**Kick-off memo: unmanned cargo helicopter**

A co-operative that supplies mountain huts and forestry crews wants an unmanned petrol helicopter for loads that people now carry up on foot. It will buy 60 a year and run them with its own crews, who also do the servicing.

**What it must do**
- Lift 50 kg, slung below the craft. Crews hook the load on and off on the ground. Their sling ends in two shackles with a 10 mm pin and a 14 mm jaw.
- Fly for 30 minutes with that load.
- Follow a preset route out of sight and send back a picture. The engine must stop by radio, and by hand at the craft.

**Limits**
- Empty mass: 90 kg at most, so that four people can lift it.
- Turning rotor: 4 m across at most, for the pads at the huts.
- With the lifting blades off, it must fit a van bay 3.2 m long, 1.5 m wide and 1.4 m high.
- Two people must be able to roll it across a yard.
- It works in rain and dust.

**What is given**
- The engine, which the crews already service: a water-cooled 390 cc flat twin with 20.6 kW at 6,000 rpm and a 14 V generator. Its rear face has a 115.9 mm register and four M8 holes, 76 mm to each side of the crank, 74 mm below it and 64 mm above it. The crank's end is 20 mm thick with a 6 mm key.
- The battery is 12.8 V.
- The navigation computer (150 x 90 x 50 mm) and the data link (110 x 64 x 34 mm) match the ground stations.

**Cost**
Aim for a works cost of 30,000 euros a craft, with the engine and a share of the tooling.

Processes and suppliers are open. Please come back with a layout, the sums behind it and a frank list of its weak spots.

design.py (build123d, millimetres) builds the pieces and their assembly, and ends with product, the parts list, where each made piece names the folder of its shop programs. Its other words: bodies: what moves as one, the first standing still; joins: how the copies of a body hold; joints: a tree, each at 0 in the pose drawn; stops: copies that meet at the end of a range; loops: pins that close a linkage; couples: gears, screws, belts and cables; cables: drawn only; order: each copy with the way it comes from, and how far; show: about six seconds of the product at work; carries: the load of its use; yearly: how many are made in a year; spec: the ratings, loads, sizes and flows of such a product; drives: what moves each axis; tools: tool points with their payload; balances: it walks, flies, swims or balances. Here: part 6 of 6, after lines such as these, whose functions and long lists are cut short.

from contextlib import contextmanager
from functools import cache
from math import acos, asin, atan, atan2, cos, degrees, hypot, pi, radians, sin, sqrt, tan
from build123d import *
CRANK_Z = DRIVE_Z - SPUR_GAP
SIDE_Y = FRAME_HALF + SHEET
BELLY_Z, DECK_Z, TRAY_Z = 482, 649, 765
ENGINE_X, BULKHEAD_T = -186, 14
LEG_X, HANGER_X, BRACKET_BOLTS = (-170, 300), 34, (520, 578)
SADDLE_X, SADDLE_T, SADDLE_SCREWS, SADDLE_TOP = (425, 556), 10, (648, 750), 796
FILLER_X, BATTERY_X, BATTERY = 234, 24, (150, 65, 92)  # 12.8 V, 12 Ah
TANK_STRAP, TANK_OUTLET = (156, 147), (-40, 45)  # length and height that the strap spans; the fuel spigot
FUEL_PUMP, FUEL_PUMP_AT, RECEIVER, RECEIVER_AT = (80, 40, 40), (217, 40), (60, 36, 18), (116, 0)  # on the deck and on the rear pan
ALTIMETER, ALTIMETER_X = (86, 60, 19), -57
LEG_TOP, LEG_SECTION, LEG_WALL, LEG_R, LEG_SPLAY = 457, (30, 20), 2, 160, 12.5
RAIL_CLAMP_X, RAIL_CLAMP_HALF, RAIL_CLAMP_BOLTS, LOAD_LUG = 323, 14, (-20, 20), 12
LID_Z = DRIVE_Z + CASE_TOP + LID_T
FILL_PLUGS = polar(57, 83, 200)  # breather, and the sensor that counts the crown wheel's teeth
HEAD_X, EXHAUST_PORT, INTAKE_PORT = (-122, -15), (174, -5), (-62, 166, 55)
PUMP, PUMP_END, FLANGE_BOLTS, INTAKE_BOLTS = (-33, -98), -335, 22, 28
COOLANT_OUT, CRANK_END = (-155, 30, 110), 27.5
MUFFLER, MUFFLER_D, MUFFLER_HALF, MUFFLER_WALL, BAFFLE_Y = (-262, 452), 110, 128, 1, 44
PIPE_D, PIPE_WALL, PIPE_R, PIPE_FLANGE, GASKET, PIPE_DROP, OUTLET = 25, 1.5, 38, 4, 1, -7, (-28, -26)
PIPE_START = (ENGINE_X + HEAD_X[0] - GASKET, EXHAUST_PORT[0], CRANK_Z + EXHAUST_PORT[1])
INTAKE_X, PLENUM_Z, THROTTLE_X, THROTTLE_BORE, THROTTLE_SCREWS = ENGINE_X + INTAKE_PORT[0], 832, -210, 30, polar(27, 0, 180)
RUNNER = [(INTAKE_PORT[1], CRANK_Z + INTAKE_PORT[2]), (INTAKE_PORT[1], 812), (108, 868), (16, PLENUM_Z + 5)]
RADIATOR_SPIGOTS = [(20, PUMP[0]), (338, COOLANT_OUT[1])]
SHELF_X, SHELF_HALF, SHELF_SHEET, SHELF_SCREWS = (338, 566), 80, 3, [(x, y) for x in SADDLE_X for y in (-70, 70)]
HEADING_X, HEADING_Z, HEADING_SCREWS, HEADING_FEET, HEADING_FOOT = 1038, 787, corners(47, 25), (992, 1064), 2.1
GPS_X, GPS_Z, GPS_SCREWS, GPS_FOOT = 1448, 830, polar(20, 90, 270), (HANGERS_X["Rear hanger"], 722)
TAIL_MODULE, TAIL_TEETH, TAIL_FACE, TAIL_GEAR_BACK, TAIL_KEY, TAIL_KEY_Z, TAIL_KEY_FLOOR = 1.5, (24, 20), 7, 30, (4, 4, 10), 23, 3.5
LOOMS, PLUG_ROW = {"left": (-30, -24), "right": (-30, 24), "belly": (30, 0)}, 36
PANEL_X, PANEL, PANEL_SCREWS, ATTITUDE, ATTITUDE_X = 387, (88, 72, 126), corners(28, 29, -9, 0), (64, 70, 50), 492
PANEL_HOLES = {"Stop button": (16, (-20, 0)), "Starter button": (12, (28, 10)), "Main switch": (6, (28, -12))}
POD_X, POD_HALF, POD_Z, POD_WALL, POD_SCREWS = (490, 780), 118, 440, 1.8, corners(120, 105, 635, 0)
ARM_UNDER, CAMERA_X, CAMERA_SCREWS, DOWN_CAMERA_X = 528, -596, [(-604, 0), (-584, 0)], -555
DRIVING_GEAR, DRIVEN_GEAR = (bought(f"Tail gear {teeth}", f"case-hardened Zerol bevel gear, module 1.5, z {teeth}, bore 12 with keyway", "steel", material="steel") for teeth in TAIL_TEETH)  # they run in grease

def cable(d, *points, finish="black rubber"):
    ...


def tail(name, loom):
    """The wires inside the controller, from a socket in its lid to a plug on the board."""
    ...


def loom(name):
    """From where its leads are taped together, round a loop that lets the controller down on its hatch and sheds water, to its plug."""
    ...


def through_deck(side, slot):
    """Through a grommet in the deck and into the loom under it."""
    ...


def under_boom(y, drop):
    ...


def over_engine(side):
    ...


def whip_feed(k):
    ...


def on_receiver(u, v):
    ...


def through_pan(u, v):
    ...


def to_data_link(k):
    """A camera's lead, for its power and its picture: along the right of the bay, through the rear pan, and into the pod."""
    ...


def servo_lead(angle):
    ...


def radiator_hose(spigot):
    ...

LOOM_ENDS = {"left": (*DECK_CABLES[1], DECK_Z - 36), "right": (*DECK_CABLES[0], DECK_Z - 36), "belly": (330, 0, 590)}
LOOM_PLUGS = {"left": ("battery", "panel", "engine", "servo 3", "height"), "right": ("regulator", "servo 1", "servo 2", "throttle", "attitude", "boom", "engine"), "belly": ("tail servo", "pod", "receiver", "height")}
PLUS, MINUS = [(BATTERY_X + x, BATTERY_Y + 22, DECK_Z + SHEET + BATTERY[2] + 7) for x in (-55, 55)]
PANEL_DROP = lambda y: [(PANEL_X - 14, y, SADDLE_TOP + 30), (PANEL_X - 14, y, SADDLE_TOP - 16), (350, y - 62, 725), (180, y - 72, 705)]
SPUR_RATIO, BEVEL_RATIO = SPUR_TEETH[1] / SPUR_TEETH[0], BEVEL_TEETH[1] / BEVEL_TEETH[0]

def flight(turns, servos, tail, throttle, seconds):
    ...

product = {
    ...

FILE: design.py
    "couples": [{"follows": "drive pinion", "drive": "main rotor", "ratio": BEVEL_RATIO, "between": ["Drive pinion-1", "Crown wheel-1"]},
                {"follows": "input shaft", "drive": "drive pinion", "ratio": -SPUR_RATIO, "between": ["Input shaft-1", "Spur wheel-1"]},
                {"follows": "crankshaft", "drive": "input shaft", "ratio": 1, "friction": True, "between": ["Clutch shoes-1", "Clutch drum-1"]},
                {"follows": "tail shaft", "drive": "main rotor", "ratio": -BEVEL_RATIO, "between": ["Tail pinion-1", "Crown wheel-1"]},
                {"follows": "tail rotor", "drive": "tail shaft", "ratio": -TAIL_TEETH[0] / TAIL_TEETH[1], "between": [f"{DRIVEN_GEAR}-1", f"{DRIVING_GEAR}-1"]}],
    "drives": [{"joint": "main rotor", "by": ["Engine-1", "Crankshaft-1"], "rated": 213, "peak": 230, "speed": 857 * 6},
               *[{"joint": f"servo {k}", "by": [f"Swash servo-{k}", f"Swash horn-{k}"], "rated": 8, "peak": 12, "speed": 100} for k in (1, 2, 3)],
               {"joint": "tail servo", "by": ["Tail servo-1", "Tail horn-1"], "rated": 2.5, "peak": 4, "speed": 200},
               {"joint": "throttle", "by": ["Throttle body-1", "Butterfly-1"], "rated": 0.6, "peak": 1, "speed": 300}],
    "tools": [{"on": "Load hanger-1", "at": [HANGER_X, -SIDE_Y - LOAD_LUG / 2, LEG_TOP + 3], "payload_kg": 50}],  # the sling hangs from both hangers
    "carries": [{"on": ["Load hanger-1", "Load hanger-2"], "newtons": 490}],
    # Rails: generator and regulator (14 V, 30 A, fused on the board) charge the battery (12.8 V, 12 Ah), whose lead to the board has a 40 A terminal fuse.
    # The main switch closes the board's 30 A relay, which feeds through fuses:
    #   each swash servo (4 A), the tail servo (2 A) and the throttle servo (1 A), with their pulses from the board's processor, one three-core lead each;
    #   the engine controller with injectors and coils, and the pump (5 A), through the stop button and the board's run relay in series: the pilot's radio, the fail-safe or the button stops the engine;
    #   the pod's computer, data link, radio and range finder (3 A) with their RS-485 line; both cameras (0.5 A) hang on the data link, which sends their video;
    #   the receiver of the two whip aerials and the attitude sensor, each on a line of its own; heading, satellite and height sensors on an RS-485 bus; the rotor speed sensor on a counter input (1 A together).
    # The starter (60 A) has its own leads, behind a 100 A terminal fuse; the processor passes the starter button on to the engine controller only while the throttle is shut. No axis has a brake.
    "cables": [
        cable(7, PLUS, (-31, -106, 759), (-22, -90, 759), (10, -90, 738), (55, -89, 728), (100, -80, 715), *through_deck(-1, 4), finish="red rubber"),
        cable(7, MINUS, (81, -106, 760), (100, -96, 760), (112, -72, 730), *through_deck(-1, 3)),
        cable(8, PLUS, (-34, -109, 760), (-62, -112, 760), (-110, -112, 715), (-160, -118, 612), (-190, -112, 579), (-206, -112, 578), finish="red rubber"),
        cable(8, MINUS, (77, -110, 758), (62, -122, 755), (-10, -128, 754), (-75, -126, 745), (-150, -112, 695), (-190, -106, 690), (-208, -106, 690)),
        cable(12, (-362, -66, 662), (-362, -78, 662), (-378, -92, 659), (-410, -96, 655), (-468, -98, 665), (-476, -98, 690), (-476, -98, 705)),
        cable(8, (-362, 66, 662), (-362, 78, 662), (-378, 92, 660), (-410, 96, 658), (-468, 96, 670), (-476, 96, 696), (-476, 96, 712)),
        cable(7, (-463, 96, 712), *over_engine(1), *through_deck(1, 1)),
        cable(7, (-463, -98, 705), *over_engine(-1), *through_deck(-1, 1)),
        cable(4, (FUEL_PUMP_AT[0], 68, 669), (FUEL_PUMP_AT[0] + 1, 78, 671), (175, 76, 690), *through_deck(1, 6)),
        cable(5, *servo_lead(60), (127, 46, 770), *through_deck(1, 5)),
        cable(5, *servo_lead(180), (-80, 98, 760), (-40, 91, 728), (45, 90, 716), (95, 82, 710), *through_deck(1, 3)),
        cable(5, *servo_lead(300), (-12, -148, 800), (40, -150, 785), (95, -112, 772), (116, -82, 740), *through_deck(-1, 5)),
        cable(4, (-186, 16, 865), (-184, 55, 850), (-160, 84, 790), (-135, 84, 735), (-55, 89, 702), (45, 89, 698), (95, 80, 696), *through_deck(1, 4)),
        cable(4, (*FILL_PLUGS[1], LID_Z + 16), (-62, -34, 805), (-78, -70, 790), (-66, -88, 740), (0, -90, 716), (50, -89, 706), (105, -76, 700), *through_deck(-1, 2)),

        cable(7, (1869, 2, 709), (1869, 3, 702), (1867, 10, 692), (1856, 12, 680), (1830, 13, 669), *under_boom(4, 4.5), LOOM_ENDS["belly"]),
        cable(3, whip_feed(0), (1877, -52, 757), (1874, -51, 748), (1852, -51.5, 700), (1822, -48, 672), (1790, -25, 668), *under_boom(-3, 3.5)[:-2], (500, -4, 562), on_receiver(18, -4)),
        cable(3, whip_feed(1), (1756, -40, 652), (1720, -12, 664), *under_boom(-7, 3.5)[1:-2], (500, -9, 562), on_receiver(18, -9)),
        cable(4, on_receiver(-26, 0), (424, 0, 522), (410, 8, 545), (365, 12, 572), LOOM_ENDS["belly"]),
        cable(8, (GPS_X - 35, 0, GPS_Z + 8), (1386, 0, 834), (1368, -8, 790), (1330, -21, 779), (1230, -22, 781), (1130, -27, 780), (1085, -43, 772), (990, -43, 773), (930, -12, 789),
              (860, 0, 787), (700, 0, 791), (600, 25, 806), (540, 54, 808), (440, 54, 810), (385, 74, 806), (362, 74, 730), (180, 76, 712), *through_deck(1, 2)),
        cable(6, (HEADING_X - 62, 0, HEADING_Z + 13), (950, 0, 795), (915, -2, 790)),
        cable(5, (ATTITUDE_X, 43, 839), (488, 58, 838), (450, 66, 824), (380, 84, 812), (356, 82, 740), (185, 70, 722), *through_deck(1, 0)),
        *[cable(4, (PANEL_X + x, y, SADDLE_TOP + SHELF_SHEET + PANEL[2] - reach), *PANEL_DROP(5 * k - 5), *through_deck(-1, 6 + k))
          for k, ((_, (x, y)), reach) in enumerate(zip(PANEL_HOLES.values(), (26, 20, 16)))],
        cable(4, (ALTIMETER_X, -38, 472.5), (ALTIMETER_X, -54, 470), (ALTIMETER_X, -60, 484), (-45, -58, 505), (60, -72, 530), (270, -72, 535), (350, -30, 565), LOOM_ENDS["belly"]),
        cable(5, (-568, 12, 494), (-535, 12, 500), (-520, 0, 520), (-518, 0, 540), (-470, 0, 556), *to_data_link(0)),
        cable(3, (DOWN_CAMERA_X + 30, 0, 494), (-520, -3, 497), (-520, -4, 507), (-520, -4, 522), (-519, -4, 538), (-470, -5, 555), *to_data_link(1)),
        *[loom(name) for name in LOOMS], *[tail(plug, name) for name, plugs in LOOM_PLUGS.items() for plug in plugs],
        cable(7, LOOM_ENDS["belly"], *through_pan(6, -8), (432, -8, 418), (470, -8, 400), (520, -8, 398)),
        cable(24, (520, -8, 398), (566, -8, 398)),  # sealed plug pair
        cable(7, (566, -8, 398), (588, 0, 408), (596, 8, 441), (604, 8, 462), (622, 7, 467)),
        cable(6, LOOM_ENDS["belly"], *through_pan(-8, 0), (412, 4, 400), (450, 8, 355), (510, 8, 341), (600, 8, 355), (658, 8, 367)),
        cable(18, (658, 8, 367), (697, 8, 367)),  # sealed plug pair
        cable(6, (697, 8, 367), (726, 8, 385), (736, 8, 441), (722, 8, 464), (648, 7, 467)),
        cable(5, LOOM_ENDS["belly"], *through_pan(6, 8), (440, 20, 430), (480, 50, 412), (528, 88, 418), (541, 96, 441), (560, 99, 458), (622, 92, 459)),
        cable(5, (745, 152, 306), (741, 148, 378), (736, 128, 390), (726, 100, 418), (725, 96, 441), (708, 99, 459), (648, 92, 459)),
        cable(4, (770, 100, 404), (769, 96, 414), (760, 60, 421), (742, 14, 424), (741, 11, 446)),
        cable(3, (766, -125, 198), (764, -122, 240), (738, -122, 295), (728, -112, 410), (738, 0, 425), (739, 4, 446)),
        cable(12, (686, -POD_HALF, 500), (686, -POD_HALF - 18, 500)),  # plug in the pod's side
        cable(4, (686, -POD_HALF - 18, 500), (686, -144, 494), (686, -143, 455), (688, -128, 430), (704, -60, 422), (733, 4, 426), (734, 8, 446)),
        cable(22, radiator_hose(RADIATOR_SPIGOTS[0]), (-618, PUMP[0], 630), (-570, PUMP[0], 589), (ENGINE_X + PUMP_END, PUMP[0], CRANK_Z + PUMP[1])),
        cable(22, radiator_hose(RADIATOR_SPIGOTS[1]), (ENGINE_X + COOLANT_OUT[0], COOLANT_OUT[1], CRANK_Z + COOLANT_OUT[2])),
        cable(11, (FILLER_X + TANK_OUTLET[0], TANK_OUTLET[1], TRAY_Z - 16), (FILLER_X + TANK_OUTLET[0], TANK_OUTLET[1], DECK_Z + 40)),
        cable(10, (FUEL_PUMP_AT[0] - FUEL_PUMP[0] / 2, 40, 674), (162, 36, 677), (140, 26, 694), (105, 62, 745), (55, 92, 745), (-100, 94, 745), (-150, 72, 775), (-180, 62, 806), (-210, 42, 806), (-214, 40, 787))],
    "show": [flight(0.3, (-11, -11, -11), -10, 30, 1), flight(1.3, (20, 20, 20), 20, 80, 2), flight(2.1, (14, 34, 14), 12, 75, 1.5), flight(3, (3, 14, 25), 6, 65, 1.5)],
    "spec": {"grams": 76000, "volts": 12.8,
             "flows": [{"of": "air", "in": [THROTTLE_X + 46, 0, PLENUM_Z], "out": [INTAKE_X, INTAKE_PORT[1], RUNNER[0][1] + 4], "open": {"throttle": 80}, "bore": 10},
                       {"of": "exhaust gas", "in": [PIPE_START[0] - 4, -PIPE_START[1], PIPE_START[2]], "out": [MUFFLER[0] + OUTLET[0] - 31, 174, MUFFLER[1] + OUTLET[1]], "bore": 10},
                       {"of": "petrol", "in": [FILLER_X, 0, TRAY_Z + 60], "out": [FILLER_X + TANK_OUTLET[0], TANK_OUTLET[1], TRAY_Z - 13], "bore": 4}]},
}
